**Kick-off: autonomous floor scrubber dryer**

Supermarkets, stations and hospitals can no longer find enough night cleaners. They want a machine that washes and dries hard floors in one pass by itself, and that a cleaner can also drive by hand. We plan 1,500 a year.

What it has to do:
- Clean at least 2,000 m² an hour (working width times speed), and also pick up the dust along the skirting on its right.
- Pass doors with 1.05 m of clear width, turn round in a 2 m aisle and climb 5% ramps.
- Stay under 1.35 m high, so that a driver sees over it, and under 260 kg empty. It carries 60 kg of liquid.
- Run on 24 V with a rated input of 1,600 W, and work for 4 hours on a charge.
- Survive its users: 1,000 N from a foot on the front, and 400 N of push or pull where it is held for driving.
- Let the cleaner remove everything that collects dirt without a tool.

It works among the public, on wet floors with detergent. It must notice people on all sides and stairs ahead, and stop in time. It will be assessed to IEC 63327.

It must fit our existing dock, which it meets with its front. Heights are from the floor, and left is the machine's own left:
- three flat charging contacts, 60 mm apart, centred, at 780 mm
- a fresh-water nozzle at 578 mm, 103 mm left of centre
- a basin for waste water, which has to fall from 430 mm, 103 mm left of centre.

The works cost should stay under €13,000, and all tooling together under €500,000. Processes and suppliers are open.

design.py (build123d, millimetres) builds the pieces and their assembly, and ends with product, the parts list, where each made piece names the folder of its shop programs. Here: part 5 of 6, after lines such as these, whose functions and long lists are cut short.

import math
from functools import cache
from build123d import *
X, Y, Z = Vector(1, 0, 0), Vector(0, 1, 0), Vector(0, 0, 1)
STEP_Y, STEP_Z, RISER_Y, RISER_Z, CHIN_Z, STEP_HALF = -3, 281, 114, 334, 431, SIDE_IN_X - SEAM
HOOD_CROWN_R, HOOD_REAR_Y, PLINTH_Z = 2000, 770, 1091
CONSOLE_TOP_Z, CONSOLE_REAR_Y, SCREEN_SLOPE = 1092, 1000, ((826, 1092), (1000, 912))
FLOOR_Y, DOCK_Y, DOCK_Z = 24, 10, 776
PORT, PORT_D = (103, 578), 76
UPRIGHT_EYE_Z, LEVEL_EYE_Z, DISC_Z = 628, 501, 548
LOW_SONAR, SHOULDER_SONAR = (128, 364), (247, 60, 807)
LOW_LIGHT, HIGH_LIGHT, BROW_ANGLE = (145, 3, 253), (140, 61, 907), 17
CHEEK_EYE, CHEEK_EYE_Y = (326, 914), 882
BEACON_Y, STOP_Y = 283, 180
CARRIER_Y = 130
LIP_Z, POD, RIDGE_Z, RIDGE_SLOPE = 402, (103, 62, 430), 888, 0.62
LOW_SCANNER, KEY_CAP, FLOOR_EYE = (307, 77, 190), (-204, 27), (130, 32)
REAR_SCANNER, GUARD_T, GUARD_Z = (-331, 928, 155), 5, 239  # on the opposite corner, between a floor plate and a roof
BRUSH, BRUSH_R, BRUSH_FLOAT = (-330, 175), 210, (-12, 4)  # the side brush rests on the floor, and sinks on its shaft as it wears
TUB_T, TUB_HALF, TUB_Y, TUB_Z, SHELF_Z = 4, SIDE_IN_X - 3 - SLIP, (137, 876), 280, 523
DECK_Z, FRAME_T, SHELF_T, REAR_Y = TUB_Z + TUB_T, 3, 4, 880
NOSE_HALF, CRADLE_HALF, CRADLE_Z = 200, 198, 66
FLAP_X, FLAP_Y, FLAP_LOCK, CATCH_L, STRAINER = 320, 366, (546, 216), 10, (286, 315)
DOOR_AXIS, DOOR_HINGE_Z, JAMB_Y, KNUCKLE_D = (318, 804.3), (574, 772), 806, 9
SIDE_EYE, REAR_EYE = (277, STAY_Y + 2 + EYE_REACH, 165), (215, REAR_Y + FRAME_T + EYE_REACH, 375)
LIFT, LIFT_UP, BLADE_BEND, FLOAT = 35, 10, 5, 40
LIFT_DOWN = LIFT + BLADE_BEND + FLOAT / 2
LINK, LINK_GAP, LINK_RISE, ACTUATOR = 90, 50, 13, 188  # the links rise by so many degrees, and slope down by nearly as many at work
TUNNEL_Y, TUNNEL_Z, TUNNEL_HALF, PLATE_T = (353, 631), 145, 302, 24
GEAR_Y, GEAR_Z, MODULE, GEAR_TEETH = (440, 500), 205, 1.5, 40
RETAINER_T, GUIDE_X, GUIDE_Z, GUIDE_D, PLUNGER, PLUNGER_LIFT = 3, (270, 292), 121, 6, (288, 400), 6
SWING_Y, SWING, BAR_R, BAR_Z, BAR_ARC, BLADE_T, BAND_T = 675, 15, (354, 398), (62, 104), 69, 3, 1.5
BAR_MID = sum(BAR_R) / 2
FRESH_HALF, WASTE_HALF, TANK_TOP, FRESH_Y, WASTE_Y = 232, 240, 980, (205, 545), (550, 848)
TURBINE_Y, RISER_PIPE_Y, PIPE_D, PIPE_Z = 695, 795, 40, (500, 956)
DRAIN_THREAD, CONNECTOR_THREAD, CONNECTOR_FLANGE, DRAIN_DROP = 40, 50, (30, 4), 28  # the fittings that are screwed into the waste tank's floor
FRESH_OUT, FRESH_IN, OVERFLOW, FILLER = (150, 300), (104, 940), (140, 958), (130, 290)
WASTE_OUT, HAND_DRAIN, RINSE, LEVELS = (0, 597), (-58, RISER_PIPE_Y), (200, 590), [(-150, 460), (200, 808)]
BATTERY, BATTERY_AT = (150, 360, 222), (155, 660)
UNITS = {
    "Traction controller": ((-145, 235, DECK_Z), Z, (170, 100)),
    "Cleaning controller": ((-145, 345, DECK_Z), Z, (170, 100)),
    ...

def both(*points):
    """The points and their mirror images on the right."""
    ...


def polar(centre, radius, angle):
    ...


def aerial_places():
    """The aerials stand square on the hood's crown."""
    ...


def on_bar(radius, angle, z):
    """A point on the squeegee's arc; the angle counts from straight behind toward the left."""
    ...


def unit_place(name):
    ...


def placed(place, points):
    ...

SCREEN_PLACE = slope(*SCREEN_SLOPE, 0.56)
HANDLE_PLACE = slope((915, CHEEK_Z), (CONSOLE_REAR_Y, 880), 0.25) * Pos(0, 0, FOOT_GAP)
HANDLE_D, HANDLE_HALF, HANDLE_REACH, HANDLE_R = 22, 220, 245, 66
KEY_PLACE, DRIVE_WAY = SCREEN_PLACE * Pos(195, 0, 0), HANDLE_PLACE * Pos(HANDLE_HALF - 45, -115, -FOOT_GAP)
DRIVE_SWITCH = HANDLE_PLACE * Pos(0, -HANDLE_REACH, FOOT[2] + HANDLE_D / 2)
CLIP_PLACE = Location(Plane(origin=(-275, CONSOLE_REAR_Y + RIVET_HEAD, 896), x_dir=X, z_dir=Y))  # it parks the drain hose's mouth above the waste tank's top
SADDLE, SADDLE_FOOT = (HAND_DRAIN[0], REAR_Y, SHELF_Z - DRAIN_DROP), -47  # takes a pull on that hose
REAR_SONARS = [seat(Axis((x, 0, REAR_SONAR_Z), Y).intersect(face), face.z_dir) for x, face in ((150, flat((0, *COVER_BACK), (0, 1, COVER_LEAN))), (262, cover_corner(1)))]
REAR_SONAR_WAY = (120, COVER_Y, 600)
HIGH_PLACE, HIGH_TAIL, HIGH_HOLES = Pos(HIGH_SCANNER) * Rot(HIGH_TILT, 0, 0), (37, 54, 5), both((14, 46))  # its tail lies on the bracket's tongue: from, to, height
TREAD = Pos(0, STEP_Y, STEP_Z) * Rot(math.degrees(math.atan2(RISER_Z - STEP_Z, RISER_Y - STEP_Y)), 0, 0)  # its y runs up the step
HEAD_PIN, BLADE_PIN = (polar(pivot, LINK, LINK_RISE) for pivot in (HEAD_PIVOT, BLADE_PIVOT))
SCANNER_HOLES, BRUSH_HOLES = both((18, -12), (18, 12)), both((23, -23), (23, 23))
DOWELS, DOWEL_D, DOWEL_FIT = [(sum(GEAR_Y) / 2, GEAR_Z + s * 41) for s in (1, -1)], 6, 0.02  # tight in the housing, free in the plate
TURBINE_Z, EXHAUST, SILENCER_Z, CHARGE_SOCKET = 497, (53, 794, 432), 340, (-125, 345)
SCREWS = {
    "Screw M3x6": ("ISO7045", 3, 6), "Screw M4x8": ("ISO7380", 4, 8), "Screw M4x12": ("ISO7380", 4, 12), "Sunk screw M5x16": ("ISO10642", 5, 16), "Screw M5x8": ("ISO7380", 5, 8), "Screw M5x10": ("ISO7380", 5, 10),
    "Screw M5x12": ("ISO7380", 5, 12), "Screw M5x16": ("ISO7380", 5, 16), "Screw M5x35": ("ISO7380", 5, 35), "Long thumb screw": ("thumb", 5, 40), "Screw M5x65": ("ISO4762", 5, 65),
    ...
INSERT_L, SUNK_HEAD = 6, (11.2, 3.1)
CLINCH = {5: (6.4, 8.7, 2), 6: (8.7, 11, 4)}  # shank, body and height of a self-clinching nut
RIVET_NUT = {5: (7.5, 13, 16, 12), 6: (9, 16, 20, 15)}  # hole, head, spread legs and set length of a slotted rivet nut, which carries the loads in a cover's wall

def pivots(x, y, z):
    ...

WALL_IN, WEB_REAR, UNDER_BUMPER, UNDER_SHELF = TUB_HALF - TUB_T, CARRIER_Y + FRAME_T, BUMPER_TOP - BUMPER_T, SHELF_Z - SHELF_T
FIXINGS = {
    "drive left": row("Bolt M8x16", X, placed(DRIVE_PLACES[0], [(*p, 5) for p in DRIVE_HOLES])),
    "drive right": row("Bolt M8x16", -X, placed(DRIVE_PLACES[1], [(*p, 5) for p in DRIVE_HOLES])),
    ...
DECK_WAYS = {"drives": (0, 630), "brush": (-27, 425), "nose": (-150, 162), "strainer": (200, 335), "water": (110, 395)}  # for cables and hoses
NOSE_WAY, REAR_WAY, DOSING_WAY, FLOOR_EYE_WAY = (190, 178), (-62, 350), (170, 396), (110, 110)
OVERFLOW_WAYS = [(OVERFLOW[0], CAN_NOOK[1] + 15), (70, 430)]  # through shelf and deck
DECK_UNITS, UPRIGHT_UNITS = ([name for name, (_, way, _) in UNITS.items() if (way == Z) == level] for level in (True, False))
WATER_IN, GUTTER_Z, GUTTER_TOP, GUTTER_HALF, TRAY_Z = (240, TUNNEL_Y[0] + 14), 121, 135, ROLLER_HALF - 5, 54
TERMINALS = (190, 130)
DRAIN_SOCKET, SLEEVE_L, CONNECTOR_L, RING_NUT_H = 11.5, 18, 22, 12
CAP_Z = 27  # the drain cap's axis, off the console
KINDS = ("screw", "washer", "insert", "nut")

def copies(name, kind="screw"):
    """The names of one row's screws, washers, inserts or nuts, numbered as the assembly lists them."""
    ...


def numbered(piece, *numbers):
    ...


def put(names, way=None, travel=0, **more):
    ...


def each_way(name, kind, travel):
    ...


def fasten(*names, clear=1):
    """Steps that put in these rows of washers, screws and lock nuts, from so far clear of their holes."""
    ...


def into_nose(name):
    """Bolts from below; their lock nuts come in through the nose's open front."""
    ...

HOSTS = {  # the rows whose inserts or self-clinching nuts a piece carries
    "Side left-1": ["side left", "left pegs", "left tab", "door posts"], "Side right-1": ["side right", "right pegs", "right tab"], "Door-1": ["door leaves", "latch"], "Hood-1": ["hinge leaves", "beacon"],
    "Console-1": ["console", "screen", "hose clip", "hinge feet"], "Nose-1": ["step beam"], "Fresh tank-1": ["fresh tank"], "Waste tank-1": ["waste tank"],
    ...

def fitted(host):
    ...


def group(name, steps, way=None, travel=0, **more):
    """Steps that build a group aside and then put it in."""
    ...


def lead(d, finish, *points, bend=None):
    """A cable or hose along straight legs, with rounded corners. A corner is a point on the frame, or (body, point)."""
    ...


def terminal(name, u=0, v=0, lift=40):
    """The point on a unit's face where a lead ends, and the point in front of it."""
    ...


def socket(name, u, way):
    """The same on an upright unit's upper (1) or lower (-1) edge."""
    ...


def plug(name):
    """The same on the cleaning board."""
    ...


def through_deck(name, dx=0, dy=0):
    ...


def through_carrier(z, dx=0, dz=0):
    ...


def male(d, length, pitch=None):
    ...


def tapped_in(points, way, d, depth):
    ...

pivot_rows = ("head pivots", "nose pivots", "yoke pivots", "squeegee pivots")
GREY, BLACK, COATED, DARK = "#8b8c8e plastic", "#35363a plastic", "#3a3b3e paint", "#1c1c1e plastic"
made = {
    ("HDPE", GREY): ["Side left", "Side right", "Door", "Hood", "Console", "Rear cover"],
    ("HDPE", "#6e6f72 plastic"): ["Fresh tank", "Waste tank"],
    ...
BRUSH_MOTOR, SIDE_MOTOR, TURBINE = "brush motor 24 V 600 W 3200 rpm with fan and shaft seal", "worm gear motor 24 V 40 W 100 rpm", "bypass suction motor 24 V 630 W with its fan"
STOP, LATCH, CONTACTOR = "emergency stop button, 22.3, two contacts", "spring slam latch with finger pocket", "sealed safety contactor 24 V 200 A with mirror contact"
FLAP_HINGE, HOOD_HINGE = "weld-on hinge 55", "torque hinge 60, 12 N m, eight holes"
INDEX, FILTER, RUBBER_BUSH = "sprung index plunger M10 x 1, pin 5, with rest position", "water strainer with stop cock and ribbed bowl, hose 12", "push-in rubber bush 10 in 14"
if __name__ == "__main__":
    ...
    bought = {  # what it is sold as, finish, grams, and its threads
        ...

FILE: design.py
        "Drain fitting": ("drain elbow M40 x 1.5 to hose 32, PP", DARK, 30, tapped_in([(0, 0, 0)], Z, DRAIN_THREAD, DRAIN_SOCKET)),
        "Rubber mount": ("rubber mount 16 x 22 with a steel sleeve", "black rubber", 8),
        "Cable grommet": ("rubber cable grommet 32 in 36", "black rubber", 4), "Cable bush": ("push-in rubber bush 20 in 24", "black rubber", 2),
        **{name: (RUBBER_BUSH, "black rubber", 1) for name in ("Hose grommet", "Lead bush", "Peg socket")},
        "Turbine seal": ("self-adhesive foam rubber ring 60 x 40 x 28", "black rubber", 9),  # drawn as squeezed, to 20
        "Tank seal": ("foam rubber EPDM edge seal, 1 m, joined to a ring", "black rubber", 65),
        "Float head": ("float shut-off with screen cage, push-fit socket with lip ring for pipe 40", DARK, 160), "Elbow": ("pipe elbow 40 to hose 38", "grey plastic", 60),
        "Turbine": (TURBINE, "zinc steel", 1900), "Turbine fan": (TURBINE, "aluminium", 700),
        "Silencer": ("foam-lined exhaust silencer, hose 34", DARK, 180), "Hose clip": ("pipe clip 40", DARK, 8), "Hose saddle": ("split hose clamp 38 with a foot", DARK, 12),
        "Drain cap": ("drain hose end 32 with pinch sleeve and screw cap", "#e8c410 plastic", 95),
        "Hose fitting": ("push-in tank fitting, hose 12", "black rubber", 10),
        "Fill elbow": ("push-in tank elbow, hose 12", "black rubber", 12), "Overflow elbow": ("push-in tank elbow, hose 16", "black rubber", 14),
        "Rinse nozzle": ("push-in rinse nozzle, hose 8", "black rubber", 10),
        "Level sensor": ("snap-in level sensor with two float switches and lip seal, 440 long", DARK, 75), "Full sensor": ("snap-in float switch with lip seal, 85 long", DARK, 25),
        "Filler cap": ("vented rubber tank plug 50", "#e8c410 rubber", 35), "Detergent can": ("detergent can 5 l", "white plastic", 220),
        "Strainer": (FILTER, DARK, 170, tapped_in([(0, y, 0) for y in (-14, 14)], -Z, 5, 12)), "Stop cock": (FILTER, "#e8c410 plastic", 12),
        "Battery": ("lithium iron phosphate battery 24 V 90 Ah with management board, protection and thermistor", "#2b2d31 plastic", 22500),
        "Traction controller": ("sealed two-channel traction controller 24 V 2 x 40 A with brake outputs, safe torque off and encoder outputs", "aluminium", 1100),
        "Cleaning controller": ("sealed motor controller 24 V, 2 x 50 A and three 8 A bridges", "aluminium", 1100),
        "Contactor": (CONTACTOR, DARK, 430), "Second contactor": (CONTACTOR, DARK, 430),
        "Precharge relay": ("sealed precharge relay 24 V with mirror contact and 10 ohm resistor", DARK, 120),
        "Main fuse": ("fuse 100 A in its holder", "#b5332b plastic", 90), "Charge fuse": ("fuse 60 A in its holder", "#b5332b plastic", 90),
        "Charge socket": ("snap-in charging socket 30, 24 V 50 A, with cover and drive interlock", DARK, 60), "Drive switch": ("hold-to-run switch 24 V with a clip for tube 22", DARK, 70),
        "Fuse box": ("fuse box, blade fuses 10 A, 10 A, 5 A and 2 A", DARK, 70), "Key switch": ("snap-in key switch 22 with two locating pegs, 24 V", DARK, 40),
        "Converter": ("DC converter 24 V to 12 V 100 W", "aluminium", 280), "Water pump": ("diaphragm water pump 24 V 30 W", DARK, 1100),
        "Dosing pump": ("dosing pump 24 V 5 W", "white plastic", 220), "Water valve": ("solenoid water valve 24 V 6 W", DARK, 150),
        "Inlet valve": ("twin solenoid water valve 24 V 2 x 6 W, shut without power", DARK, 240),
        "Computer": ("navigation computer 12 V 45 W", "aluminium", 1700), "Safety controller": ("two-channel safety controller 24 V 6 W", "#e8c410 plastic", 450),
        "Modem": ("mobile radio modem 12 V 5 W", "aluminium", 230), "Charge contacts": ("docking contact block 60 A with interlock", "brass", 520),
        "Horn": ("sealed electronic horn 12 V 2 W", DARK, 60),
        "Drain valve": ("motor drain valve 24 V with spout", DARK, 420), "Fill port": ("docking water coupling with sprung flaps and check valve, hose 12", BLACK, 130),
        "Scanner": ("safety laser scanner 24 V 4 W, 270 degrees", "#151517 plastic", 450, tapped_in([(*p, 0) for p in SCANNER_HOLES], -Z, 4, 8)),
        "Floor sensor": ("snap-in optical floor sensor 28, 24 V 1 W, self-testing", DARK, 35),
        "High scanner": ("safety laser scanner 24 V 3 W with contour monitoring", "#151517 plastic", 190, tapped_in([(*p, HIGH_TAIL[2]) for p in HIGH_HOLES], Z, 4, 8)),
        "Rear sonar": ("snap-in safety ultrasonic sensor 18, 24 V 1 W, beam 110 x 60 degrees", "#77787a plastic", 18),
        "Upright camera": ("depth camera 92, 5 V 2 W", DARK, 75), "Level camera": ("depth camera 124, 5 V 3 W", DARK, 110),
        "Cheek camera left": ("depth camera in a push-in rubber sleeve, left, 5 V 2 W", DARK, 70), "Cheek camera right": ("depth camera in a push-in rubber sleeve, right, 5 V 2 W", DARK, 70),
        "Sonar": ("snap-in ultrasonic sensor 18, 12 V", "#77787a plastic", 15), "Light": ("self-adhesive LED module 24 V 1 W", "#2f86e8 plastic", 4),
        "Beacon base": ("LED beacon 24 V 3 W", DARK, 110), "Beacon dome": ("ribbed beacon dome 70", "#e9ebee plastic", 45),
        "Stop collar": (STOP, "#f2d600 plastic", 45, male(22, 14)), "Stop nut": ("panel nut M22 x 1.5", DARK, 3, tapped_in([(0, 0, 0)], Z, 22, 6)),
        "Stop button": (STOP, "#e0281e plastic", 10), "Aerial": ("snap-in puck aerial 22", DARK, 8),
        "Touchscreen": ("sealed touchscreen 10 inch 12 V 8 W", "#151517 plastic", 950), "Key cap": ("ribbed square plug 24", "#e8d410 plastic", 3),
        "Latch": (LATCH, DARK, 70), "Latch slide": (LATCH, "#e8b810 plastic", 25),
        "Post leaf": ("butt hinge leaf 45 x 56 x 4, frame side", "stainless steel", 78), "Door leaf": ("butt hinge leaf 45 x 56 x 4, door side", "stainless steel", 77),
        "Hinge pin": ("hinge pin 5 x 56", "stainless steel", 9),
        "Flap hinge": (FLAP_HINGE, "stainless steel", 13), "Flap hinge leaf": (FLAP_HINGE, "stainless steel", 10), "Flap lock": ("magnetic catch M12 x 1, 25 N", "stainless steel", 10, male(12, CATCH_L)),
        "Hood hinge": (HOOD_HINGE, "blackened steel", 120), "Hood hinge leaf": (HOOD_HINGE, "blackened steel", 100),
        "Wheel washer": ("shaft end washer 8.4 x 30 x 4", "zinc steel", 20), "Pulley washer": ("shaft end washer 6.4 x 18 x 3", "stainless steel", 5),
        "Tank washer": ("extra large washer ISO 7094, 6.6 x 22 x 2", "stainless steel", 5),
        "Wheel bolt": ("hexagon bolt M8 x 16 with locking patch", "zinc steel", 11, male(8, 16)), "Shaft screw": ("button head screw M6 x 12 with locking patch", "stainless steel", 4, male(6, 12)),
        "Blind insert M6": ("closed-end mould-in insert M6, 16 x 12", "brass", 18, tapped_in([(0, 0, 0)], -Z, 6, 10.5)),
        **{f"Rivet nut M{d}": (f"slotted rivet nut M{d} for plastic walls", "zinc steel", d, tapped_in([(0, 0, -6.5)], -Z, d, sizes[3] - 6.5)) for d, sizes in RIVET_NUT.items()},
        "Thumb screw": ("knurled thumb screw M5 x 12", "stainless steel", 10, male(5, 12)), "Long thumb screw": ("knurled thumb screw M5 x 40", "stainless steel", 14, male(5, 40)), "Ball peg": ("ball stud 11, M4 x 6", "zinc steel", 11, male(4, 6)),
        "Axle screw": ("shoulder screw 10 x 20, M8", "stainless steel", 29, male(8, 16)),
        "Knob": ("star knob 36, M8 x 16", "#8b8c8e plastic", 25, male(8, 16)), "Brush knob": ("star knob 36, M6 x 12", "#8b8c8e plastic", 22, male(6, 12)),
        "Pivot screw": ("shoulder screw 10 x 6, M8", "stainless steel", 19, male(8, 14)), "Roller screw": ("shoulder screw 8 x 7, M6", "blackened steel", 9, male(6, 7.4)),
    }
    standard = {
        **{name: f"{norm} {'' if norm == 'TAPPING' else 'M'}{d}x{length}" for name, (norm, d, length) in SCREWS.items() if name not in bought},
        "Insert M4": f"INSERT M4x{INSERT_L}", "Weld nut M12": "ISO4032 M12", "Dowel": f"ISO2338 {DOWEL_D}x20",
        **{f"Clinch nut M{d}": f"CLINCH M{d}" for d in CLINCH}, **{f"Lock nut M{d}": f"ISO7040 M{d}" for d in (5, 6, 8)},
        "Stud": "STUD M5x40", "Catch nut": "ISO4035 M12x1", "Door buffer": "FOOT 10x3",
        "Washer": "ISO7089 M6", "Axle washer": "ISO7089 M8", "E-clip": "DIN6799 8", "Drive pin": "ISO2338 5x36", "Standoff": "STANDOFF M3x10", "Inner ring": "BEARING 6002", "Outer ring": "BEARING 6002",
    }
    pieces = {name: {"folder": name.lower().replace(" ", "_"), "material": material, "finish": finish} for (material, finish), names in made.items() for name in names}
    pieces["Upper dock flap"] = {**pieces["Dock flap"], "finish": "black rubber"}
    pieces |= {name: dict(zip(("bought", "finish", "grams", "threads"), facts)) for name, facts in bought.items()}
    pieces |= {name: {"bought": size} for name, size in standard.items()}
    pieces |= {name: {**pieces[name], "finish": "stainless steel"} for name in SCREWS if name in standard}
    pieces |= {f"Rivet nut M{d}": {**pieces[f"Rivet nut M{d}"], "set": True} for d in RIVET_NUT}
    pieces["Circlip"] |= {"material": "spring steel", "flexible": True}
    pieces["Side brush"]["material"] = pieces["Roller brush"]["material"] = "PA6"

    def bushes(*rows, upper):
        return [f"Bush-{4 * pivot_rows.index(name) + k + upper}" for name in rows for k in (1, 3)]

    forks = {"Head fork": ("head pivots", "nose pivots"), "Squeegee fork": ("yoke pivots", "squeegee pivots")}
    bodies = {
        "frame": [],
        "left wheel": ["Wheel-1", "Gearmotor shaft-1"], "right wheel": ["Wheel-2", "Gearmotor shaft-2"],
        "castor fork": ["Castor fork-1"], "castor wheel": ["Castor wheel-1"], "side brush": ["Side brush shaft-1"], "side brush hub": ["Side brush-1"], "turbine fan": ["Turbine fan-1"],
        **{f"{fork.lower()} {level}": [f"{fork}-{k + 1}", *bushes(*rows, upper=k)] for fork, rows in forks.items() for k, level in enumerate(("low", "high"))},
        **{f"{what} {part}": names for what, k in (("head", 1), ("squeegee", 2)) for part, names in (
            ("actuator", [f"Actuator-{k}", f"Clevis pin-{2 * k - 1}", f"E-clip-{2 * k - 1}"]), ("rod", [f"Actuator rod-{k}"]), ("pin", [f"Clevis pin-{2 * k}", f"E-clip-{2 * k}"]))},
        "head": [*[f"{name}-1" for name in ("Tunnel", "Water strip", "Tray rail", "Head bracket", "Hose barb", "Bearing plate", "Gear housing", "Grease nipple", "Motor seal", "Brush motor",
                                            "Belt cover", "Splash strip right", "Strip holder right", "Plunger")],
                 *[copy for name in ("Lug", "Gutter end", "Belt", "Tensioner", "Dowel", "Roller seal") for copy in numbered(name, 1, 2)],
                 *numbered("Outer ring", *range(1, 7)), *numbered("Circlip", 1, 2, 3), *numbered("Spacer", 1, 2, 3), *numbered("Guide pin", 1, 2, 3, 4)],
        "retainer": ["Retainer-1", "Splash strip left-1", "Strip holder left-1", *numbered("Idler stub", 1, 2), *numbered("Long spacer", 1, 2, 3)],
        "plunger": ["Plunger pin-1"], "tray": ["Debris tray-1"], "stop cock": ["Stop cock-1"],
        "brush rotor": ["Brush rotor-1", "Gear-1", "Pinion-1"], "countershaft": ["Countershaft-1", "Gear-2", "Pinion-2", "Inner ring-5", "Inner ring-6"],
        **{f"{end} roller": [*[f"{name}-{k}" for name in ("Roller shaft", "Pulley", "Bearing spacer", "Thread guard", "Guard spacer", "Drive pin", "Roller brush")], *numbered("Inner ring", 2 * k - 1, 2 * k)]
           for k, end in ((1, "front"), (2, "rear"))},
        "yoke": ["Yoke-1", "Mast-1"],
        "squeegee": [*[f"{name}-1" for name in ("Squeegee carrier", "Squeegee bar", "Front blade", "Rear blade", "Front band", "Rear band", "Suction stub")],
                     *numbered("Lug", 3, 4), *numbered("Wheel leg", 1, 2), *numbered("Tilt bush", 1, 2), *numbered("End plug", 1, 2), *numbered("Roller plate", 1, 2)],
        **{f"{name.lower()} {k}": [f"{name}-{k}"] for name in ("Support wheel", "Tensioner roller") for k in (1, 2)},
        **{f"wall roller {k}": [f"Wall roller-{k}"] for k in range(1, 7)},
        "door": ["Door-1", "Door leaf-1", "Door leaf-2", "Latch-1", "Door buffer-1"], "latch": ["Latch slide-1"], "flap": ["Side flap-1", "Flap hinge leaf-1", "Flap lock-1", "Catch nut-1"],
        "hood": ["Hood-1", "Hood hinge leaf-1", "Hood hinge leaf-2", "Beacon base-1", "Beacon dome-1", "Stop collar-1", "Stop nut-1", "Stop button-1", *numbered("Aerial", 1, 2, 3, 4)],
    }
    for name, r in FIXINGS.items():
        bodies[r["body"]] += [copy for kind in KINDS for copy in copies(name, kind)]

    def joint(name, on, moves, at, axis, kind="hinge", **more):
        return {"name": name, "type": kind, "on": on, "moves": moves, "at": list(at), "axis": list(axis), **more}

    def lift_joints(what, base, pivot, pin):
        """A parallelogram of two forks, the actuator that lifts it, and the slot in which it floats on the floor."""
        (y, z), fork = pin, f"{what} fork"
        return [*[joint(f"{fork} {level}", base, f"{fork} {level}", at, X) for level, at in zip(("low", "high"), pivots(0, *pivot))],
                joint(f"{what} level", f"{fork} low", what, (0, y, z), X), joint(f"{what} actuator tilt", base, f"{what} actuator", (0, y, z + ACTUATOR), X),
                joint(f"{what} lift", f"{what} actuator", f"{what} rod", (0, y, z), Z, "slide", range=[-LIFT_DOWN, LIFT_UP], after={f"{what} float.slide": 0}),
                joint(f"{what} float", what, f"{what} pin", (0, y, z), Z, "turn-slide", about=list(X), range={"slide": [-FLOAT, 0]}, after={f"{what} lift": -LIFT}, holds_by="load")]

    def fork_steps(fork, k):
        names = bushes(*forks[fork], upper=k - 1)
        way = X if fork == "Head fork" else -X
        return [put(f"{fork}-{k}"), put(names[::2], way, 5), put(names[1::2], -way, 5)]

    def pin_steps(k):
        return [put(f"Clevis pin-{k}", X, 34), put(f"E-clip-{k}", -Y, 14)]

    def bearing(k, way, travel):
        return put([f"Inner ring-{k}", f"Outer ring-{k}"], way, travel)

    countershaft = [put("Countershaft-1"), put("Gear-2", -X, 56), bearing(5, X, 10)]
    bearing_plate = [  # a sleeve backs the inner ring as the countershaft is pressed in, and an anvil backs the shaft's free end for its pinion
        put("Bearing plate-1"), bearing(6, -X, 21), put("Circlip-3", -X, 14), *group("countershaft", countershaft, X, 45), put("Pinion-2", -X, 19),
    ]
    transmission = [
        put("Gear housing-1"), put(numbered("Dowel", 1, 2), -X, 11), put("Grease nipple-1", Y, 7), put(["Brush motor-1", "Brush rotor-1"], X, 70), put("Gear-1", -X, 56),
        *group("bearing plate", bearing_plate, -X, 65), *fasten("motor", "gear housing"), put("Motor seal-1", -X, 26), put("Pinion-1", -X, 19),
        put(numbered("Roller seal", 1, 2), X, 5), bearing(1, -X, 23), bearing(3, -X, 23), put(numbered("Circlip", 1, 2), -X, 14),
        put(numbered("Bearing spacer", 1, 2), -X, 14), bearing(2, -X, 10), bearing(4, -X, 10),
        *[step for k in (1, 2) for step in group(f"roller shaft {k}", [put(f"Roller shaft-{k}"), put(f"Thread guard-{k}", -X, 40), put(f"Guard spacer-{k}", -X, 38), put(f"Drive pin-{k}", Y, 30)], X, 38)],
        put(numbered("Pulley", 1, 2), -X, 13), *fasten("front pulley", "rear pulley"),
        put("Belt-1", in_place="wound"), put("Belt-2", in_place="wound"),  # each goes on slack, ahead of its tensioner
        *[put([f"Tensioner-{k}", f"Tensioner roller-{k}"], -X, 20) for k in (1, 2)], *fasten("tensioners"),
    ]
    retainer = [*fitted("Retainer-1"), put(numbered("Idler stub", 1, 2), -X, 10), *fasten("stubs"),
                put(numbered("Long spacer", 1, 2, 3), X, 5), put("Splash strip left-1", X, 5), put("Strip holder left-1", X, 5), *fasten("strip left")]
    head = [
        put("Tunnel-1"), put(numbered("Guide pin", 1, 2), Y, 17), put(numbered("Guide pin", 3, 4), -Y, 17),
        put("Water strip-1", -Z, 70), put(numbered("Gutter end", 1, 2), -Z, 70), put("Tray rail-1", -Z, 20), put("Head bracket-1", Z, 10), put(numbered("Lug", 1, 2), Z, 10), put("Hose barb-1", Z, 7),
        *group("transmission", transmission, -X, 240), *fasten("plate front", "plate rear"),
        put("Debris tray-1", X, 580), put(numbered("Roller brush", 1, 2), X, 580), *group("retainer", retainer, X, 58), put(["Plunger-1", "Plunger pin-1"], Z, 9),
        put(numbered("Spacer", 1, 2, 3), -X, 22), put("Belt cover-1", -X, 25), put("Splash strip right-1", -X, 5), put("Strip holder right-1", -X, 5), *fasten("belt cover", "strip right"),
        put(["Actuator-1", "Actuator rod-1"], Z, 30), *pin_steps(2),
    ]
    squeegee = [
        put("Squeegee bar-1"), put("Suction stub-1", Z, 8), put(numbered("End plug", 1, 2), -Z, 40), put("Front blade-1", -Z, 45), put("Front band-1", -Z, 65), *fasten("front band"),
        put("Rear blade-1", -Z, 45), put("Rear band-1", -Z, 60), *fasten("rear band"), put(numbered("Roller plate", 1, 2), Z, 5), *fasten("roller plates"),
        put(numbered("Wall roller", *range(1, 7)), Z, 5), *fasten("wall rollers"),
    ]
    squeegee_carrier = [put("Squeegee carrier-1"), put(numbered("Lug", 3, 4), Z, 5), put(numbered("Wheel leg", 1, 2), -Z, 5),
                        *each_way("support wheels", "washer", 5), put("Support wheel-1", X, 5), put("Support wheel-2", -X, 5), *each_way("support wheels", "screw", 37), *each_way("support wheels", "nut", 12)]
    waste_tank = [
        *fitted("Waste tank-1"), put(numbered("Connector gasket", 1, 2), -Z, 5),
        *[step for k in (1, 2) for step in group(f"standpipe {k}", [put(f"Standpipe-{k}"), put(f"Tank connector-{k}", -Z, 45)], -Z, 445)],
        put("Ring nut-1", Z, 460), put("Ring nut-2", path=[[0, 0, 429], [0, -40, 0], [0, 0, 30]]),
        *[step for k, aside in ((1, [60, 40, 0]), (2, [0, -40, 0]))
          for step in group(f"drain {k}", [put(f"Drain sleeve-{k}"), put(f"Drain gasket-{k}", -Z, 20)], path=[[0, 0, 40], aside, [0, 0, 440]])],
        put("Float head-1", Z, 120), put("Tank seal-1", Z, 10), put("Rinse nozzle-1", Z, 10), put("Full sensor-1", Z, 90),
    ]
    fresh_tank = [*fitted("Fresh tank-1"), put("Hose fitting-1", -Z, 10), put("Fill elbow-1", -Y, 10), put("Overflow elbow-1", Y, 10), put("Level sensor-1", Z, 445), put("Filler cap-1", Z, 11)]
    tanks = [
        *fitted("Shelf-1"), put("Can fence-1", Z, 5), put(numbered("Stud", 1, 2, 3, 4), Z, 41), put(["Hose grommet-1", "Cable bush-6"], Z, 8),
        *group("fresh tank", fresh_tank, Z, 30), *group("waste tank", waste_tank, Z, 35), *fasten("fresh tank", "waste tank"), put(["Elbow-1", *numbered("Drain fitting", 1, 2)], -Z, 20),
        put(["Turbine seal-1", *numbered("Rubber mount", 1, 2, 3, 4)], -Z, 40), put(["Turbine-1", "Turbine fan-1"], -Z, 20), put(numbered("Lock nut M5", 1, 2, 3, 4), -Z, 12),
        put("Detergent can-1", path=[[0, 0, 27], [130, 0, 0]]), *group("tank lid", [put("Tank lid-1"), put(numbered("Guide pin", *range(5, 11)), Z, 17)], Z, 20),
    ]
    carrier = [*fitted("Sensor carrier-1"), put("Cable grommet-6", Y, 9), put(numbered("Cable bush", 3, 4, 5), Y, 8),
               put(numbered("Peg socket", 1, 2), X, 8), put(numbered("Peg socket", 3, 4), -X, 8), put(numbered("Standoff", 1, 2, 3, 4), -Y, 11), put("Cleaning board-1", Y, 10), *fasten("board"),
               *[step for name in UPRIGHT_UNITS for step in (put(f"{name}-1", UNITS[name][1], 10), *fasten(name))]]
    front = [
        put("Front panel-1"), put([*numbered("Dock flap", 1, 2, 3, 4), *numbered("Upper dock flap", 1, 2, 3, 4)], Y, 10), put(["Upright camera-1", "Level camera-1", "Fill port-1"], Y, 12),
        *fasten("upright eye", "level eye", "port"), put(numbered("Light", 1, 2), (0, -1, 0.3), 6), put(numbered("Lens", 1, 2), -Y, 6),
    ]
    console = [*fitted("Console-1"), put(["Cheek camera left-1", "Cheek camera right-1"], -Y, 50), put("Touchscreen-1", SCREEN_PLACE.z_axis.direction, 5), *fasten("screen"),
               put("Key switch-1", KEY_PLACE.z_axis.direction, 32), put("Lead bush-3", DRIVE_WAY.z_axis.direction, 8),
               put("Hose clip-1", Y, 5), *fasten("hose clip"), put("Drain cap-1", Z, 80)]
    handle = [put("Handle-1"), put(numbered("Handle foot", 1, 2), -HANDLE_PLACE.z_axis.direction, 5), put("Drive switch-1", -HANDLE_PLACE.z_axis.direction, 22),
              put([*numbered("Short handle post", 1, 2), *numbered("Long handle post", 1, 2)], -Y, 5)]

    floor_eye_steps = lambda *numbers: [step for k in numbers for step in group(f"floor sensor {k}", [put(f"Sensor bracket-{k}"), put(f"Floor sensor-{k + 2}", Z, 29)], Y, 10)]
    rear = [*fitted("Rear frame-1"), put(numbered("Side ear", 1, 2, 3, 4), Y, 5), put("Cable grommet-7", Y, 9), put(["Charge socket-1", "Silencer-1"], Y, 30), put("Hose saddle-1", -Y, 5),
            *fasten("silencer", "hose saddle"), *group("console", console, Y, 110), *fasten("console"), *group("handle", handle, Y, 115), *fasten("handle")]
    rear_scanner = [put("Rear bracket-1"), put("Scanner roof-1", Y, 5), put("Scanner-2", Y, 95), *fasten("rear scanner")]
    rear_cover = [put("Rear cover-1"), put("Lead bush-4", -Y, 8), *[put(f"Rear sonar-{k}", place.z_axis.direction, 18) for k, place in enumerate(REAR_SONARS, 1)]]
    door = [*fitted("Door-1"), put(numbered("Door leaf", 1, 2), Y, 30), *fasten("door leaves")]
    left_side = [*fitted("Side left-1"), *fasten("left pegs"), put("Sonar-3", X, 30), put(numbered("Post leaf", 1, 2), -Y, 30), *fasten("door posts"),
                 *group("door", door, X, 40, turn={"at": [*DOOR_AXIS, 0], "axis": [0, 0, 1], "angle": 90}), put(numbered("Hinge pin", 1, 2), Z, 58),
                 put(["Latch-1", "Latch slide-1"], -X, 85), put("Door buffer-1", -X, 5), *fasten("latch")]
    hood = [*fitted("Hood-1"), put("Beacon base-1", Z, 10), *fasten("beacon"), put("Beacon dome-1", Z, 50), put(["Stop collar-1", "Stop button-1"], Z, 41), put("Stop nut-1", -Z, 110),
            *[put(f"Aerial-{k}", place.z_axis.direction, 9) for k, place in enumerate(aerial_places(), 1)], *[put([f"Hood hinge-{k}", f"Hood hinge leaf-{k}"], Z, 30) for k in (1, 2)], *fasten("hinge leaves")]
    bumper = [*fitted("Bumper-1"), put(["Slot band-1", "Side screen-1"], Z, 5), put("Key cap-1", Z, 7), put(numbered("Floor sensor", 1, 2), Z, 29),
              *fasten("bumper corner"), put(["Side brush motor-1", "Side brush shaft-1"], Z, 70), *fasten("brush motor"),
              *group("low scanner", [put("Low bracket-1"), put("Scanner-1", -Z, 5), *fasten("low scanner")], Z, 45), *fasten("low bracket")]
    order = [
        *fitted("Tub-1"), *group("nose", fitted("Nose-1"), -Z, 10), put(["Cradle-1", "Side plate-1", "Flap keeper-1"], -Z, 10), put(["Post-1", "Nose rib-1"], Z, 10),
        *[step for side in ("left", "right") for step in group(f"{side} stay", fitted(f"Stay {side}-1"), -Z, 10)],
        put(["Side tab-1", "Cable bush-1"], X, 10), put(["Side tab-2", "Cable bush-2"], -X, 10), put([*numbered("Cable grommet", 1, 2, 3, 4, 5), "Cable bush-7"], Z, 9), put(numbered("Weld nut M12", 1, 2), Z, 5),
        *group("flap", [put("Side flap-1"), put(["Flap hinge-1", "Flap hinge leaf-1"], X, 5), put("Flap lock-1", X, 12), put("Catch nut-1", -X, 10)], X, 10),  # its hinge is welded before coating
        put(["Gearmotor-1", "Gearmotor shaft-1"], path=[[-60, 0, 0], [0, -170, 0]]), *fasten("drive left"),
        put(["Gearmotor-2", "Gearmotor shaft-2"], path=[[60, 0, 0], [0, 170, 0]]), *fasten("drive right"),
        put("Wheel-1", X, 45), put("Wheel-2", -X, 45), *fasten("wheel left", "wheel right"), *floor_eye_steps(1, 2), *fasten("left floor eye", "right floor eye"),
        put(numbered("Thrust washer", 1, 2), -Z, 10), *group("yoke", [put("Yoke-1"), put("Mast-1", Z, 5)], path=[[0, 0, -15], [0, 150, 0]]),
        put(numbered("Thrust washer", 3, 4), -Z, 10), put(numbered("Swing pin", 1, 2), -Z, 20), *fasten("swing pins"),
        *[step for k in (2, 1) for step in group(f"head fork {k}", fork_steps("Head fork", k), Y, 40)], *fasten("nose pivots", clear=20),
        *group("head", head, -Z, 300), *pin_steps(1),
        *[put(copies("head pivots")[k : k + 2], path=[[34 * s, 0, 0], [0, 0, -25], [0, -400, 0]]) for k, s in ((0, -1), (2, 1))], *each_way("head pivots", "nut", 11),
        *group("bumper", bumper, -Y, 700), *into_nose("bumper"), put(numbered("Lead bush", 1, 2), path=[[0, 0, 60], [0, -300, 0]]),
        *fasten("left stay", "right stay"), put(["Castor plate-1", "Castor fork-1", "Castor wheel-1"], -Z, 10), *into_nose("castor"),
        put(["Strainer-1", "Stop cock-1"], path=[[0, 0, -10], [-8, -14, 0], [0, 0, -280]]), *fasten("strainer"),
        *[step for k in (2, 1) for step in group(f"squeegee fork {k}", fork_steps("Squeegee fork", k), Y, 40)], *fasten("yoke pivots"),
        put(["Actuator-2", "Actuator rod-2"], Y, 30), *pin_steps(3), *group("squeegee carrier", squeegee_carrier, -Z, 110), *fasten("squeegee pivots"),
        put("Tilt bush-1", X, 8), put("Tilt bush-2", -X, 8), *each_way("squeegee tilt", "screw", 31), *each_way("squeegee tilt", "nut", 19), *pin_steps(4),
        *group("squeegee", squeegee, -Z, 50), *fasten("bar"),
        *[step for name in DECK_UNITS for step in (put(f"{name}-1", Z, 240), *fasten(name))], put(numbered("Battery", 1, 2), Z, 240), *fasten("batteries"),
        *group("carrier", carrier, -Y, 80), *fasten("carrier"), *group("front", front, -Y, 120), *fasten("face", clear=70),
        *group("step beam", [put("Step beam-1"), put(numbered("Step cheek", 1, 2), -TREAD.z_axis.direction, 30)], -Y, 130), *fasten("step beam"),
        *group("step", [put("Step cover-1"), put(numbered("Sonar", 1, 2), -Y, 22), put(numbered("Light", 3, 4), -Y, 8), put(numbered("Lens", 3, 4), -Y, 8)], -Y, 130), *fasten("step", clear=70),
        *group("visor", [*fitted("High bracket-1"), put("High scanner-1", HIGH_PLACE.z_axis.direction, 10), *fasten("high scanner"), put("Visor-1", Z, 30), *fasten("visor")], -Y, 140), *fasten("high bracket"),
        put("Brace-1", Y, 10), *fasten("brace"), *group("tanks", tanks, Z, 480), *fasten("shelf"), *group("rear", rear, path=[[0, 0, 90], [0, 170, 0]]), *fasten("rear frame"),
        *group("rear scanner", rear_scanner, Y, 40), *fasten("rear bracket", "guard arm"), *floor_eye_steps(3, 4), *fasten("rear floor eyes"),
        *group("left side", left_side, X, 150), *group("right side", [*fitted("Side right-1"), *fasten("right pegs"), put("Sonar-4", -X, 30)], -X, 150),
        *fasten("side left", "side right", "left tab", "right tab"), put("Side brush-1", -Z, 32), *fasten("side brush"),
        *group("rear cover", rear_cover, Y, 20), *fasten("rear cover", clear=85), *group("hood", hood, Z, 100), *fasten("hinge feet"),
    ]

    welded = {  # MIG; the stainless pieces TIG
        "Tub-1": ["Nose-1", "Cradle-1", "Post-1", "Side plate-1", "Flap keeper-1", "Stay left-1", "Stay right-1", "Side tab-1", "Side tab-2"], "Nose-1": ["Nose rib-1"], "Shelf-1": ["Can fence-1"],
        "Side plate-1": ["Flap hinge-1"], "Side flap-1": ["Flap hinge leaf-1"], "Bumper-1": ["Slot band-1", "Side screen-1"], "Yoke-1": ["Mast-1"],
        "Cradle-1": numbered("Weld nut M12", 1, 2), "Rear frame-1": numbered("Side ear", 1, 2, 3, 4), "Squeegee carrier-1": ["Lug-3", "Lug-4", "Wheel leg-1", "Wheel leg-2"],
        "Head bracket-1": ["Lug-1", "Lug-2"], "Tunnel-1": ["Head bracket-1", "Water strip-1", "Tray rail-1"], "Water strip-1": ["Gutter end-1", "Gutter end-2"], "Handle-1": ["Handle foot-1", "Handle foot-2"],
        **{f"Handle foot-{k}": [f"Short handle post-{k}", f"Long handle post-{k}"] for k in (1, 2)}, "Step beam-1": numbered("Step cheek", 1, 2), "Rear bracket-1": ["Scanner roof-1"],
    }
    pressed = {  # the knurled inserts are set hot, the tanks' inserts moulded in and the rivet nuts pulled up
        **{host: [copy for name in names for kind in ("insert", "nut") for copy in copies(name, kind)] for host, names in HOSTS.items()},
        **{f"{fork}-{k + 1}": bushes(*rows, upper=k) for fork, rows in forks.items() for k in (0, 1)},
    }
    for host, names in {  # rubber grommets, bushes and fittings are squeezed in, and spring back behind the wall
        "Console-1": ["Cheek camera left-1", "Cheek camera right-1", "Lead bush-3"], "Rear cover-1": ["Lead bush-4"], "Bumper-1": ["Key cap-1"],
        "Beacon base-1": ["Beacon dome-1"],  # a bayonet
        "Fresh tank-1": ["Hose fitting-1", "Fill elbow-1", "Overflow elbow-1", "Filler cap-1"],
        "Waste tank-1": ["Tank seal-1", "Rinse nozzle-1"], "Tank lid-1": numbered("Guide pin", *range(5, 11)), "Standpipe-1": ["Float head-1"],
        "Sensor carrier-1": [*numbered("Standoff", 1, 2, 3, 4), "Cable grommet-6", *numbered("Cable bush", 3, 4, 5), *numbered("Peg socket", 1, 2, 3, 4)],
        "Tub-1": [*numbered("Cable grommet", 1, 2, 3, 4, 5), "Cable bush-7"], "Nose-1": ["Cable bush-1", "Cable bush-2", "Lead bush-1", "Lead bush-2"], "Rear frame-1": ["Cable grommet-7"],
        "Shelf-1": ["Hose grommet-1", "Cable bush-6", *numbered("Stud", 1, 2, 3, 4)], "Squeegee bar-1": ["Suction stub-1"], "Post leaf-1": ["Hinge pin-1"], "Post leaf-2": ["Hinge pin-2"],
        "Tunnel-1": numbered("Guide pin", 1, 2, 3, 4), "Bearing plate-1": [*numbered("Outer ring", 1, 2, 3, 4, 6), "Motor seal-1", "Roller seal-1", "Roller seal-2"],
        "Gear housing-1": ["Dowel-1", "Dowel-2"], "Brush rotor-1": ["Gear-1", "Pinion-1"],
        "Countershaft-1": ["Gear-2", "Pinion-2", "Inner ring-5", "Inner ring-6"], "Roller shaft-1": ["Drive pin-1", "Inner ring-1", "Inner ring-2"], "Roller shaft-2": ["Drive pin-2", "Inner ring-3", "Inner ring-4"],
    }.items():
        pressed[host] = pressed.get(host, []) + names
    snapped = {
        "Side left-1": ["Sonar-3"], "Side right-1": ["Sonar-4"], "Step cover-1": ["Sonar-1", "Sonar-2"], "Hood-1": numbered("Aerial", 1, 2, 3, 4), "Console-1": ["Key switch-1"],
        "Fresh tank-1": ["Level sensor-1"], "Waste tank-1": ["Full sensor-1"], "Bumper-1": numbered("Floor sensor", 1, 2), "Rear frame-1": ["Charge socket-1"],
        "Bearing plate-1": numbered("Circlip", 1, 2, 3), "Rear cover-1": numbered("Rear sonar", 1, 2), **{f"Sensor bracket-{k}": [f"Floor sensor-{k + 2}"] for k in range(1, 5)},
    }
    glued = {  # the standpipes' fittings with solvent cement
        "Front panel-1": [*numbered("Dock flap", 1, 2, 3, 4), *numbered("Upper dock flap", 1, 2, 3, 4), "Lens-1", "Lens-2", "Light-1", "Light-2"],
        "Step cover-1": ["Lens-3", "Lens-4", "Light-3", "Light-4"], "Squeegee bar-1": ["End plug-1", "End plug-2"], "Tank connector-1": ["Turbine seal-1"], "Latch-1": ["Door buffer-1"],
        "Standpipe-1": ["Tank connector-1"], "Standpipe-2": ["Tank connector-2", "Elbow-1"],
    }
    # Rails: 24 V, 100 A from both batteries in parallel through the main fuse; the same, switched by two contactors in series, for both controllers;
    # from the fuse box, unswitched, 24 V: 10 A for the cleaning board, 10 A for the converter, 5 A for the precharge relay and 2 A for the safety controller and its sensors;
    # 12 V, 8 A from the converter for the computer, which feeds the cameras with 5 V. The key switch turns on the batteries' management boards, and so everything.
    # Charging: 60 A from the dock's contacts, or from a mains charger at the rear socket, through the charge fuse to the batteries' side of the main fuse.
    # Traction controller, 2 x 40 A: both gearmotors, each with its brake and encoder, on one hybrid cable a side.
    # Cleaning controller: brush motor and turbine (50 A each); both actuators with their end switches, and the side brush motor (8 A each). The two together draw 90 A at most.
    # Precharge: before each start the relay bridges both contactors through its 10 ohms for 0.6 s, at 2.7 A at most; they close once the controllers' capacitors are within 2 V of the batteries.
    # Cleaning board, 8 A, with a conformal coat: both pumps, water valve, drain valve, the inlet valve's rinse and fill sides, four lights and beacon, which stay lit at a stop;
    # it reads three float switches: fresh low, fresh full (which ends the filling) and waste full.
    # Safety controller: in, the stop button, all three scanners, six floor sensors, both rear sonars, both wheels' encoders, the handle's drive switch and the mirror contacts;
    # out, on separate channels, each contactor's coil, the precharge relay and the traction controller's safe torque off. Any of them stops the drives and drops the brakes.
    # Interlocks, both on the safety controller: a plug in the charge socket takes the torque off; the dock's contacts stay dead until it has confirmed the docking.
    # Computer: four cameras, four sonars, touchscreen, horn, modem with a coaxial lead to each of its four aerials, and the bus to controllers, board and batteries; the scans reach it through the safety controller.
    # Edges: the high scanner watches the floor 1.4 m ahead, across the machine's whole width; a stop from 1.2 m/s takes 0.45 m. The floor sensors guard castor and drive wheels
    # close by, along an edge and in reverse. The safety controller holds reversing and turning on the spot to 0.3 m/s, from which a stop takes 50 mm.
    # The rear sonars watch the wedge behind the squeegee's left half, which its lift hides from the rear scanner.
    # The leads' plugs and ties and the hoses' clamps are left out
    RED, WIRE, HOSE = "red rubber", "black rubber", "#d8d8d2 plastic"
    plus, minus = ([(x, BATTERY_AT[1] - BATTERY[1] / 2 - out, DECK_Z + z - sag) for x, out, sag in ((BATTERY_AT[0], 10, 0), (120, 32, 22), (-120, 32, 22), (-BATTERY_AT[0], 10, 0))] for z in TERMINALS)
    tank_top = [(-150, 190, 850), (-190, 192, 985), (-205, 225, 987), (-205, 640, 987)]  # the loom's way to the rear
    aisle = [(-50, 400, 365), (-62, 500, 335), (-62, 800, 335), (REAR_WAY[0], REAR_Y, REAR_WAY[1])]  # between turbine and battery
    shifted = lambda points, dx=0, dz=0: [(x + dx, y, z + dz) for x, y, z in points]
    on = lambda body, *points: [(body, p) for p in points]
    local = lambda place, *points: [tuple(p) for p in placed(place, points)]
    hood_loop = [(-236, 690, 995), (-236, 808, 995), (-187, 808, 995)]  # lies flat on the waste tank, and unfolds as the hood opens
    to_hood = lambda dx: [*shifted(tank_top + hood_loop, dx), *on("hood", (-200 + dx, 720, 995), (-200 + dx, 720, 1042), (-180 + dx, 660, 1060))]
    to_console = lambda dx: [*shifted(tank_top[:3], dx - 22), (-227 + dx, 858, 987), (-140 + dx, 864, 960), (-100 + dx, 864, 915), (-100 + dx, 890, 900)]
    computer = lambda u, way=-1: socket("Computer", u, way)
    safety = lambda u, way=-1: socket("Safety controller", u, way)
    to_nose = lambda dx: [(30, 180, 560), (-10, 190, 400), (-60, 165, 370), *through_deck("nose", dx)]
    to_deck = [(50, 192, 560), (20, 200, 420), (-50, 280, 440)]
    cables = [
        # power
        lead(9, RED, *plus), lead(9, WIRE, *minus),
        lead(9, RED, plus[-1], (-130, 430, 455), (-40, 470, 420), *terminal("Main fuse", 20)[::-1]),
        lead(9, RED, *terminal("Main fuse", -20), (-55, 465, 392), *terminal("Second contactor", 12)[::-1]),
        lead(9, RED, *terminal("Second contactor", -12, 0, 30), *terminal("Contactor", 12, 0, 30)[::-1]),
        lead(9, RED, *terminal("Contactor", -12, -8), (-195, 360, 395), *terminal("Cleaning controller", -42, -30)[::-1]),
        lead(7, RED, *terminal("Contactor", -12, 8), (-212, 330, 410), *terminal("Traction controller", -42, -30)[::-1]),
        lead(9, WIRE, minus[-1], (-150, 400, 420), *terminal("Cleaning controller", 0, -30)[::-1]),
        lead(7, WIRE, minus[-1], (-170, 400, 432), (-160, 280, 415), *terminal("Traction controller", 0, -30)[::-1]),
        lead(7, RED, *terminal("Main fuse", -8), (-45, 460, 372), (-62, 370, 378), *terminal("Fuse box", -20, 10)[::-1]),
        lead(5, RED, *terminal("Fuse box", 0, 10, 30), *terminal("Converter", -28, 10, 30)[::-1]),
        lead(4, WIRE, *local(KEY_PLACE, (0, 0, -30), (0, 0, -50)), (60, 915, 895), (-85, 905, 892), (-100, 890, 892), (-100, 864, 875), (-100, 862, 490), (-115, 858, 460), (-115, 840, 460)),
        lead(5, WIRE, minus[-1], (-110, 400, 400), *terminal("Converter", -28, -10)[::-1]),
        lead(7, WIRE, *terminal("Converter", 0, -15), (15, 200, 420), (10, 190, 560), *computer(70)[::-1]),
        lead(6, WIRE, *terminal("Fuse box", 20, -10), (40, 195, 430), (45, 190, 560), *safety(-45)[::-1]),
        lead(7, WIRE, minus[-1], (-120, 380, 440), (-60, 260, 400), *terminal("Fuse box", -20, -10, 58)[::-1]),
        lead(4, RED, *terminal("Fuse box", 10, 10, 50), (62, 330, 385), (45, 560, 375), *terminal("Precharge relay", 24, -6, 25)[::-1]),
        lead(4, RED, *terminal("Precharge relay", -24, -6, 25), (-50, 470, 390), (-170, 450, 400), *terminal("Contactor", -18)[::-1]),
        lead(5, WIRE, *terminal("Fuse box", 0, -10), (-70, 205, 405), *plug("supply")[::-1]),
        # charging
        lead(9, RED, (-5, CARRIER_Y - 5, DOCK_Z + 24), (0, 170, DOCK_Z + 24), (5, 178, 520), (-30, 260, 440), (-40, 470, 405), *terminal("Charge fuse", -20)[::-1]),
        lead(9, WIRE, (5, CARRIER_Y - 5, DOCK_Z + 24), (10, 180, DOCK_Z + 24), (16, 188, 520), (-15, 270, 455), (-120, 425, 425), minus[-1]),
        lead(9, RED, *terminal("Charge fuse", 20, 0, 30), *terminal("Main fuse", 8, 0, 30)[::-1]),
        lead(7, RED, (CHARGE_SOCKET[0] + 14, 868, CHARGE_SOCKET[1] - 4), (-72, 860, 315), (-70, 580, 315), *terminal("Charge fuse", -8, 0, 30)[::-1]),
        lead(7, WIRE, (CHARGE_SOCKET[0] + 14, 868, CHARGE_SOCKET[1] + 4), (-73, 860, 375), (-73, 455, 375), (-125, 445, 405), minus[-1]),
        # drives
        *[lead(11, WIRE, *terminal("Traction controller", u, 20), (-45, 330, 385 + dz), (-35, 470, 375 + dz), (dx, 590, 370 + dz), (dx, 620, 330), *through_deck("drives", dx), *end)
          for u, dz, dx, end in ((42, 0, -8, [(-8, 655, 240), (-8, 690, 212)]), (56, 14, 8, [(12, 680, 250), (14, 770, 250), (14, 805, 214)]))],
        lead(10, WIRE, *terminal("Cleaning controller", 42, 20), (-35, 415, 372), through_deck("brush")[0], (*DECK_WAYS["brush"], GEAR_Z), (25, 500, 170),
             *on("head", (-10, 570, 185), (-85, 545, GEAR_Z), (-85, GEAR_Y[0] + 45, GEAR_Z))),  # it enters the motor from the rear; its wide loop gives the head's drop
        lead(10, WIRE, *terminal("Cleaning controller", 20, 30), (-60, 420, 405), (-30, 560, 405), (0, TURBINE_Y - 48, 400)),
        lead(6, WIRE, *terminal("Cleaning controller", 56, -20), (0, 335, 420), *on("head actuator", (42, 360, 408), (42, HEAD_PIN[0], HEAD_PIN[1] + ACTUATOR - 17))),
        lead(6, WIRE, *terminal("Cleaning controller", 56, 0), *aisle, (REAR_WAY[0], 935, 360),
             *on("squeegee actuator", (-50, 985, 388), (42, 985, 390), (42, BLADE_PIN[0], BLADE_PIN[1] + ACTUATOR - 17))),  # its loop gives the swing
        lead(6, WIRE, *terminal("Cleaning controller", -20, 20), (-159, 200, 372), (-159, 168, 345), *through_deck("nose", -9), (-170, 185, 195), (-NOSE_HALF, *NOSE_WAY), (BRUSH[0] + 32, 185, 178)),
        lead(6, WIRE, *plug("water pump"), (20, 215, 390), (100, 235, 385), (100, 235, 354)),
        lead(4, WIRE, *plug("dosing pump"), (60, 260, 400), (165, 400, 370), (165, 400, 334)),
        lead(4, WIRE, *plug("water valve"), (40, 240, 410), *terminal("Water valve")[::-1]),
        lead(4, WIRE, *plug("drain valve"), (-10, 170, 480), *through_carrier(560, 0, -13), (60, 100, 530), (85, 100, 505)),
        *[lead(4, WIRE, *plug(name), (-10, 180, 515), (150, 195, 515), *terminal("Inlet valve", u, 12, 12)[::-1]) for name, u in (("rinse valve", 12), ("fill valve", -12))],
        # lights
        *[lead(3, WIRE, *plug("lights"), (4 * s, 170, 345), *through_carrier(312, 4 * s), (s * 20, 116, 275), (s * 130, 60, LOW_LIGHT[2]), (s * LOW_LIGHT[0], 20, LOW_LIGHT[2]), (s * LOW_LIGHT[0], *LOW_LIGHT[1:])) for s in (1, -1)],
        *[lead(3, WIRE, *plug("lights"), (-10, 160, 500), *through_carrier(560, 13 * s), (s * 110, 90, 720), (s * 135, 95, 870), (s * HIGH_LIGHT[0], 74, HIGH_LIGHT[2]), (s * HIGH_LIGHT[0], *HIGH_LIGHT[1:])) for s in (1, -1)],
        lead(4, WIRE, *plug("beacon"), (-20, 195, 560), *to_hood(-6), *on("hood", (0, 330, 1055), (0, BEACON_Y, 1072), (0, BEACON_Y, PLINTH_Z + 10))),
        # stop circuit
        lead(5, WIRE, *safety(-45, 1), (20, 190, 840), *to_hood(0), *on("hood", (-20, 260, 1035), (0, STOP_Y + 10, PLINTH_Z - 34))),
        *[lead(6, WIRE, *safety(u), *shifted(to_deck, 0, u), *terminal(name, 12, -14)[::-1]) for name, u in (("Contactor", -36), ("Second contactor", -28))],
        *[lead(5, WIRE, *safety(u), *shifted(to_deck[:2], dx), *terminal("Traction controller", at, -30)[::-1]) for u, dx, at in ((-20, 0, 20), (50, 8, 30))],  # torque off; encoders
        lead(3, WIRE, *safety(-28, 1), (20, 165, DOCK_Z + 31), (0, 150, DOCK_Z + 31), (0, CARRIER_Y - 5, DOCK_Z + 31)),  # the dock's interlock
        lead(3, WIRE, *safety(56), *shifted(to_deck, 0, 20), *shifted(aisle[:3], -6, 9), (-72, 862, CHARGE_SOCKET[1]), (CHARGE_SOCKET[0] + 14, 863, CHARGE_SOCKET[1])),  # the socket's interlock
        lead(4, WIRE, *safety(40), *shifted(to_deck[:2], 14), (56, 330, 400), (55, 575, 380), *terminal("Precharge relay", 24, 8, 25)[::-1]),
        lead(5, WIRE, *safety(-20, 1), (30, 165, 850), *through_carrier(850), *local(HIGH_PLACE, *[(0, HIGH_HOLES[0][1], HIGH_TAIL[2] - out) for out in (45, 0)])),
        lead(5, WIRE, *safety(-10), *to_nose(0), (0, 170, 200), (170, 185, 180), (NOSE_HALF, *NOSE_WAY), (235, 165, 175), (245, 130, 180), (280, 100, 184)),
        lead(5, WIRE, *safety(0), *shifted(to_deck, 0, -8), *shifted(aisle, 0, -8), (-66, 905, 335), (-160, 905, 300), (-228, 908, 218), (REAR_SCANNER[0] + 32, REAR_SCANNER[1] - 12, 218)),
        *[lead(3, WIRE, *safety(10), *to_nose(9), (x, 130, 215), (x, FLOOR_EYE_WAY[1], 170), (x, FLOOR_EYE_WAY[1], 136), (s * FLOOR_EYE[0], FLOOR_EYE[1] + 13, 132))
          for s, x in ((1, FLOOR_EYE_WAY[0]), (-1, -FLOOR_EYE_WAY[0]))],
        *[lead(3, WIRE, *safety(20), *shifted(to_deck, 0, 8), (-40, 470, 392), (0, 620, 400), *through_deck("drives", 0, -10 * s), (s * 40, 620, 250), (s * 245, 620, 192), (x, y, 192), (x, y, z + 1))
          for s, (x, y, z) in zip((1, -1), both(SIDE_EYE))],
        *[lead(3, WIRE, *safety(30), *shifted(to_deck, 0, 14), *shifted(aisle, 3 * s, 9), (REAR_WAY[0], 905, 362), (REAR_WAY[0] + s * 40, 905, 402), (x, y - 20, 402), (x, y, 402), (x, y, z + 1))
          for s, (x, y, z) in zip((1, -1), both(REAR_EYE))],
        *[lead(3, WIRE, *safety(-10, 1), (20, 194, 852), *to_console(10)[:5], (-100, 866, 720), (100, 866, 610), *[(REAR_SONAR_WAY[0] + dx, y, REAR_SONAR_WAY[2]) for y in (870, 905)], *local(place, (0, 0, -36), (0, 0, -16)))
          for dx, place in zip((-2, 2), REAR_SONARS)],
        lead(4, WIRE, *safety(-36, 1), (20, 194, 846), *to_console(-4), (20, 915, 880), *local(DRIVE_WAY, (0, 0, -25), (0, 0, 14)),
             *local(DRIVE_SWITCH, (HANDLE_HALF - 16, 90, 0), (HANDLE_HALF - 16, 50, 0), (HANDLE_HALF - 50, 16, 0), (35, 16, 0))),
        # sensors and bus
        *[lead(4, WIRE, *computer(u), (-15, 175, 580), *through_carrier(560, dx), (0, 90, z), (0, FLOOR_Y + 32, z)) for u, dx, z in ((58, -3, UPRIGHT_EYE_Z), (48, 3, LEVEL_EYE_Z))],
        lead(4, WIRE, *computer(30), (-25, 170, 585), *through_carrier(560, -8, 9), (-50, 90, 590), *terminal("Modem", lift=14)[::-1]),
        lead(3, WIRE, *computer(0), (-20, 176, 565), *through_carrier(560, -8, -9), (-40, 84, 548), *terminal("Horn", 20, 0, 16)[::-1]),
        *[lead(3, WIRE, *computer(20), (-20, 165, 580), *through_carrier(560, 3 * s, 13), (s * 30, 85, 640), (s * 150, 90, 740), (s * 185, 62, SHOULDER_SONAR[2]), (s * 231, *SHOULDER_SONAR[1:])) for s in (1, -1)],
        *[lead(3, WIRE, *computer(10), (s * 40 - 30, 198, 520), (x * 0.4, 190, 400), (x, 168, z + 15), (x, RISER_Y + 21, z)) for s, (x, z) in zip((1, -1), both(LOW_SONAR))],
        lead(6, WIRE, *computer(0, 1), *to_console(0), *local(SCREEN_PLACE, (0, 0, -30), (0, 0, 0))),
        *[lead(4, WIRE, *computer(-15, 1), *to_console(7 * s), (s * 240, 925, 905), (s * CHEEK_EYE[0], CHEEK_EYE_Y + 20, CHEEK_EYE[1]), (s * CHEEK_EYE[0], CHEEK_EYE_Y - 1, CHEEK_EYE[1])) for s in (1, -1)],
        *[lead(3, WIRE, *terminal("Modem", 10 * k, 0, 22), (3 * k - 34, 100, 750), (3 * k - 24, 96, 840), *through_carrier(850, *polar((0, 0), 6, 225 - 45 * k))[::-1], *to_hood(6)[:-1],
               *on("hood", *local(place, (0, 0, -55), (0, 0, -8)))) for k, place in enumerate(aerial_places())],
        lead(5, WIRE, *computer(-20), (-115, 180, 560), *plug("bus")[::-1]),
        lead(5, WIRE, *computer(-40), (-160, 196, 560), (-120, 215, 420), *terminal("Traction controller", 42, -30)[::-1]),
        lead(5, WIRE, *terminal("Traction controller", 28, 30, 25), *terminal("Cleaning controller", 42, -30, 25)[::-1]),
        lead(5, WIRE, *computer(-60), (-190, 196, 480), (-205, 300, 470), (-205, 440, 450), (-205, 480, 450)),
        lead(5, WIRE, (-110, 480, 370), (-70, 465, 365), (70, 465, 365), (110, 480, 370)),
        lead(5, WIRE, *computer(75, 1), *safety(-52, 1)[::-1]),
        *[lead(3, WIRE, *plug(name), (-22, 199, 600), (-60, 197, 900), (x + dx, 197, 985), (x + dx, 260, 985), (x + dx, y - 60, 985), (x, y - 16, TANK_TOP + 5))
          for name, (x, y), dx in (("fresh low", LEVELS[0], -2), ("fresh full", LEVELS[0], 2), ("waste full", LEVELS[1], 24))],
        # hoses: suction, exhaust, the two drains; dock to inlet valve, fill, rinse and overflow; tank to strainer, pump, valve and head; detergent
        lead(44, WIRE, (0, RISER_PIPE_Y + 50, 440), ("yoke", on_bar(BAR_MID, 0, 450)), ("squeegee", on_bar(BAR_MID, 0, BAR_Z[1] + 40)), bend=132),
        lead(38, WIRE, EXHAUST, (*EXHAUST[:2], SILENCER_Z), (EXHAUST[0], REAR_Y - 25, SILENCER_Z)),
        lead(38, WIRE, (0, WASTE_OUT[1] - 48, SHELF_Z - DRAIN_DROP), (0, 490, SHELF_Z - 30), (POD[0], 260, 483), (POD[0], CARRIER_Y, 480)),
        lead(38, WIRE, (SADDLE[0], HAND_DRAIN[1] + 48, SADDLE[2]), (SADDLE[0], CONSOLE_REAR_Y + 45, SADDLE[2]), *local(CLIP_PLACE, (0, 270, CAP_Z), (0, 65, CAP_Z)), bend=120),
        lead(16, HOSE, (PORT[0], FLOOR_Y + 79, PORT[1]), (PORT[0], WEB_REAR + 32, PORT[1]), *local(unit_place("Inlet valve"), (-39, 0, 32))),
        lead(16, HOSE, *local(unit_place("Inlet valve"), (2, -41, 40), (8, -190, 52)), (FRESH_IN[0], FRESH_Y[0] - 12, 850), (FRESH_IN[0], FRESH_Y[0] - 12, FRESH_IN[1] - 30)),
        lead(12, HOSE, *local(unit_place("Inlet valve"), (19, -41, 40)), (RINSE[0], 188, 987), (RINSE[0], RINSE[1] - 28, TANK_TOP + 9), bend=36),
        lead(20, HOSE, (*OVERFLOW_WAYS[0], OVERFLOW[1] - 32), (*OVERFLOW_WAYS[0], 470), (*OVERFLOW_WAYS[1], 340), (*OVERFLOW_WAYS[1], TUB_Z - 6)),
        lead(14, HOSE, (*FRESH_OUT, SHELF_Z - 24), (160, 310, 440), (200, 340, 370), *through_deck("strainer", 0, 8), (220, 330, 258), (STRAINER[0] - 36, STRAINER[1] + 9, 258)),
        lead(14, HOSE, (STRAINER[0] - 36, STRAINER[1] - 9, 258), (218, 312, 258), *through_deck("strainer", 0, -8)[::-1], (180, 305, 320), (172, 278, 319)),
        lead(14, HOSE, (172, 192, 319), (165, 160, 335), (140, 190, 385), (118, 275, 375), (110, 298, 325), (110, 314, 318)),
        lead(14, HOSE, (110, 346, 318), (110, 375, 318), *through_deck("water"), (160, 430, 245), (232, 410, 235), *on("head", (*WATER_IN, 225), (*WATER_IN, TUNNEL_Z + 26))),

        lead(6, HOSE, (186, 452, 923), (186, 452, 950), (*DOSING_WAY, 950), (*DOSING_WAY, 490), (205, 450, 370), (200, 452, 315), (198, 433, 309)),
        lead(6, HOSE, (198, 367, 309), (175, 352, 312), (130, 335, 315)),
    ]
    unlocked = {"head lift": -LIFT, "head float.slide": 0, "plunger": PLUNGER_LIFT}
    lifts = lambda stroke: {f"{what} {name}": value for what in ("head", "squeegee") for name, value in (("lift", stroke), ("float.slide", min(0, stroke + LIFT)))}
    product = {
        "name": "Autonomous floor scrubber dryer",
        "yearly": 1500,
        "pieces": pieces,
        "bodies": bodies,
        "joins": [["Detergent can-1", "Shelf-1", "rests"], ["Tank lid-1", "Tank seal-1", "rests"], ["Drive switch-1", "Handle-1", "clamp"], ["Drain cap-1", "Hose clip-1", "clamp"],
                  *[[copy, host, how] for how, hosts in (("weld", welded), ("press", pressed), ("snap", snapped), ("glue", glued)) for host, names in hosts.items() for copy in names]],
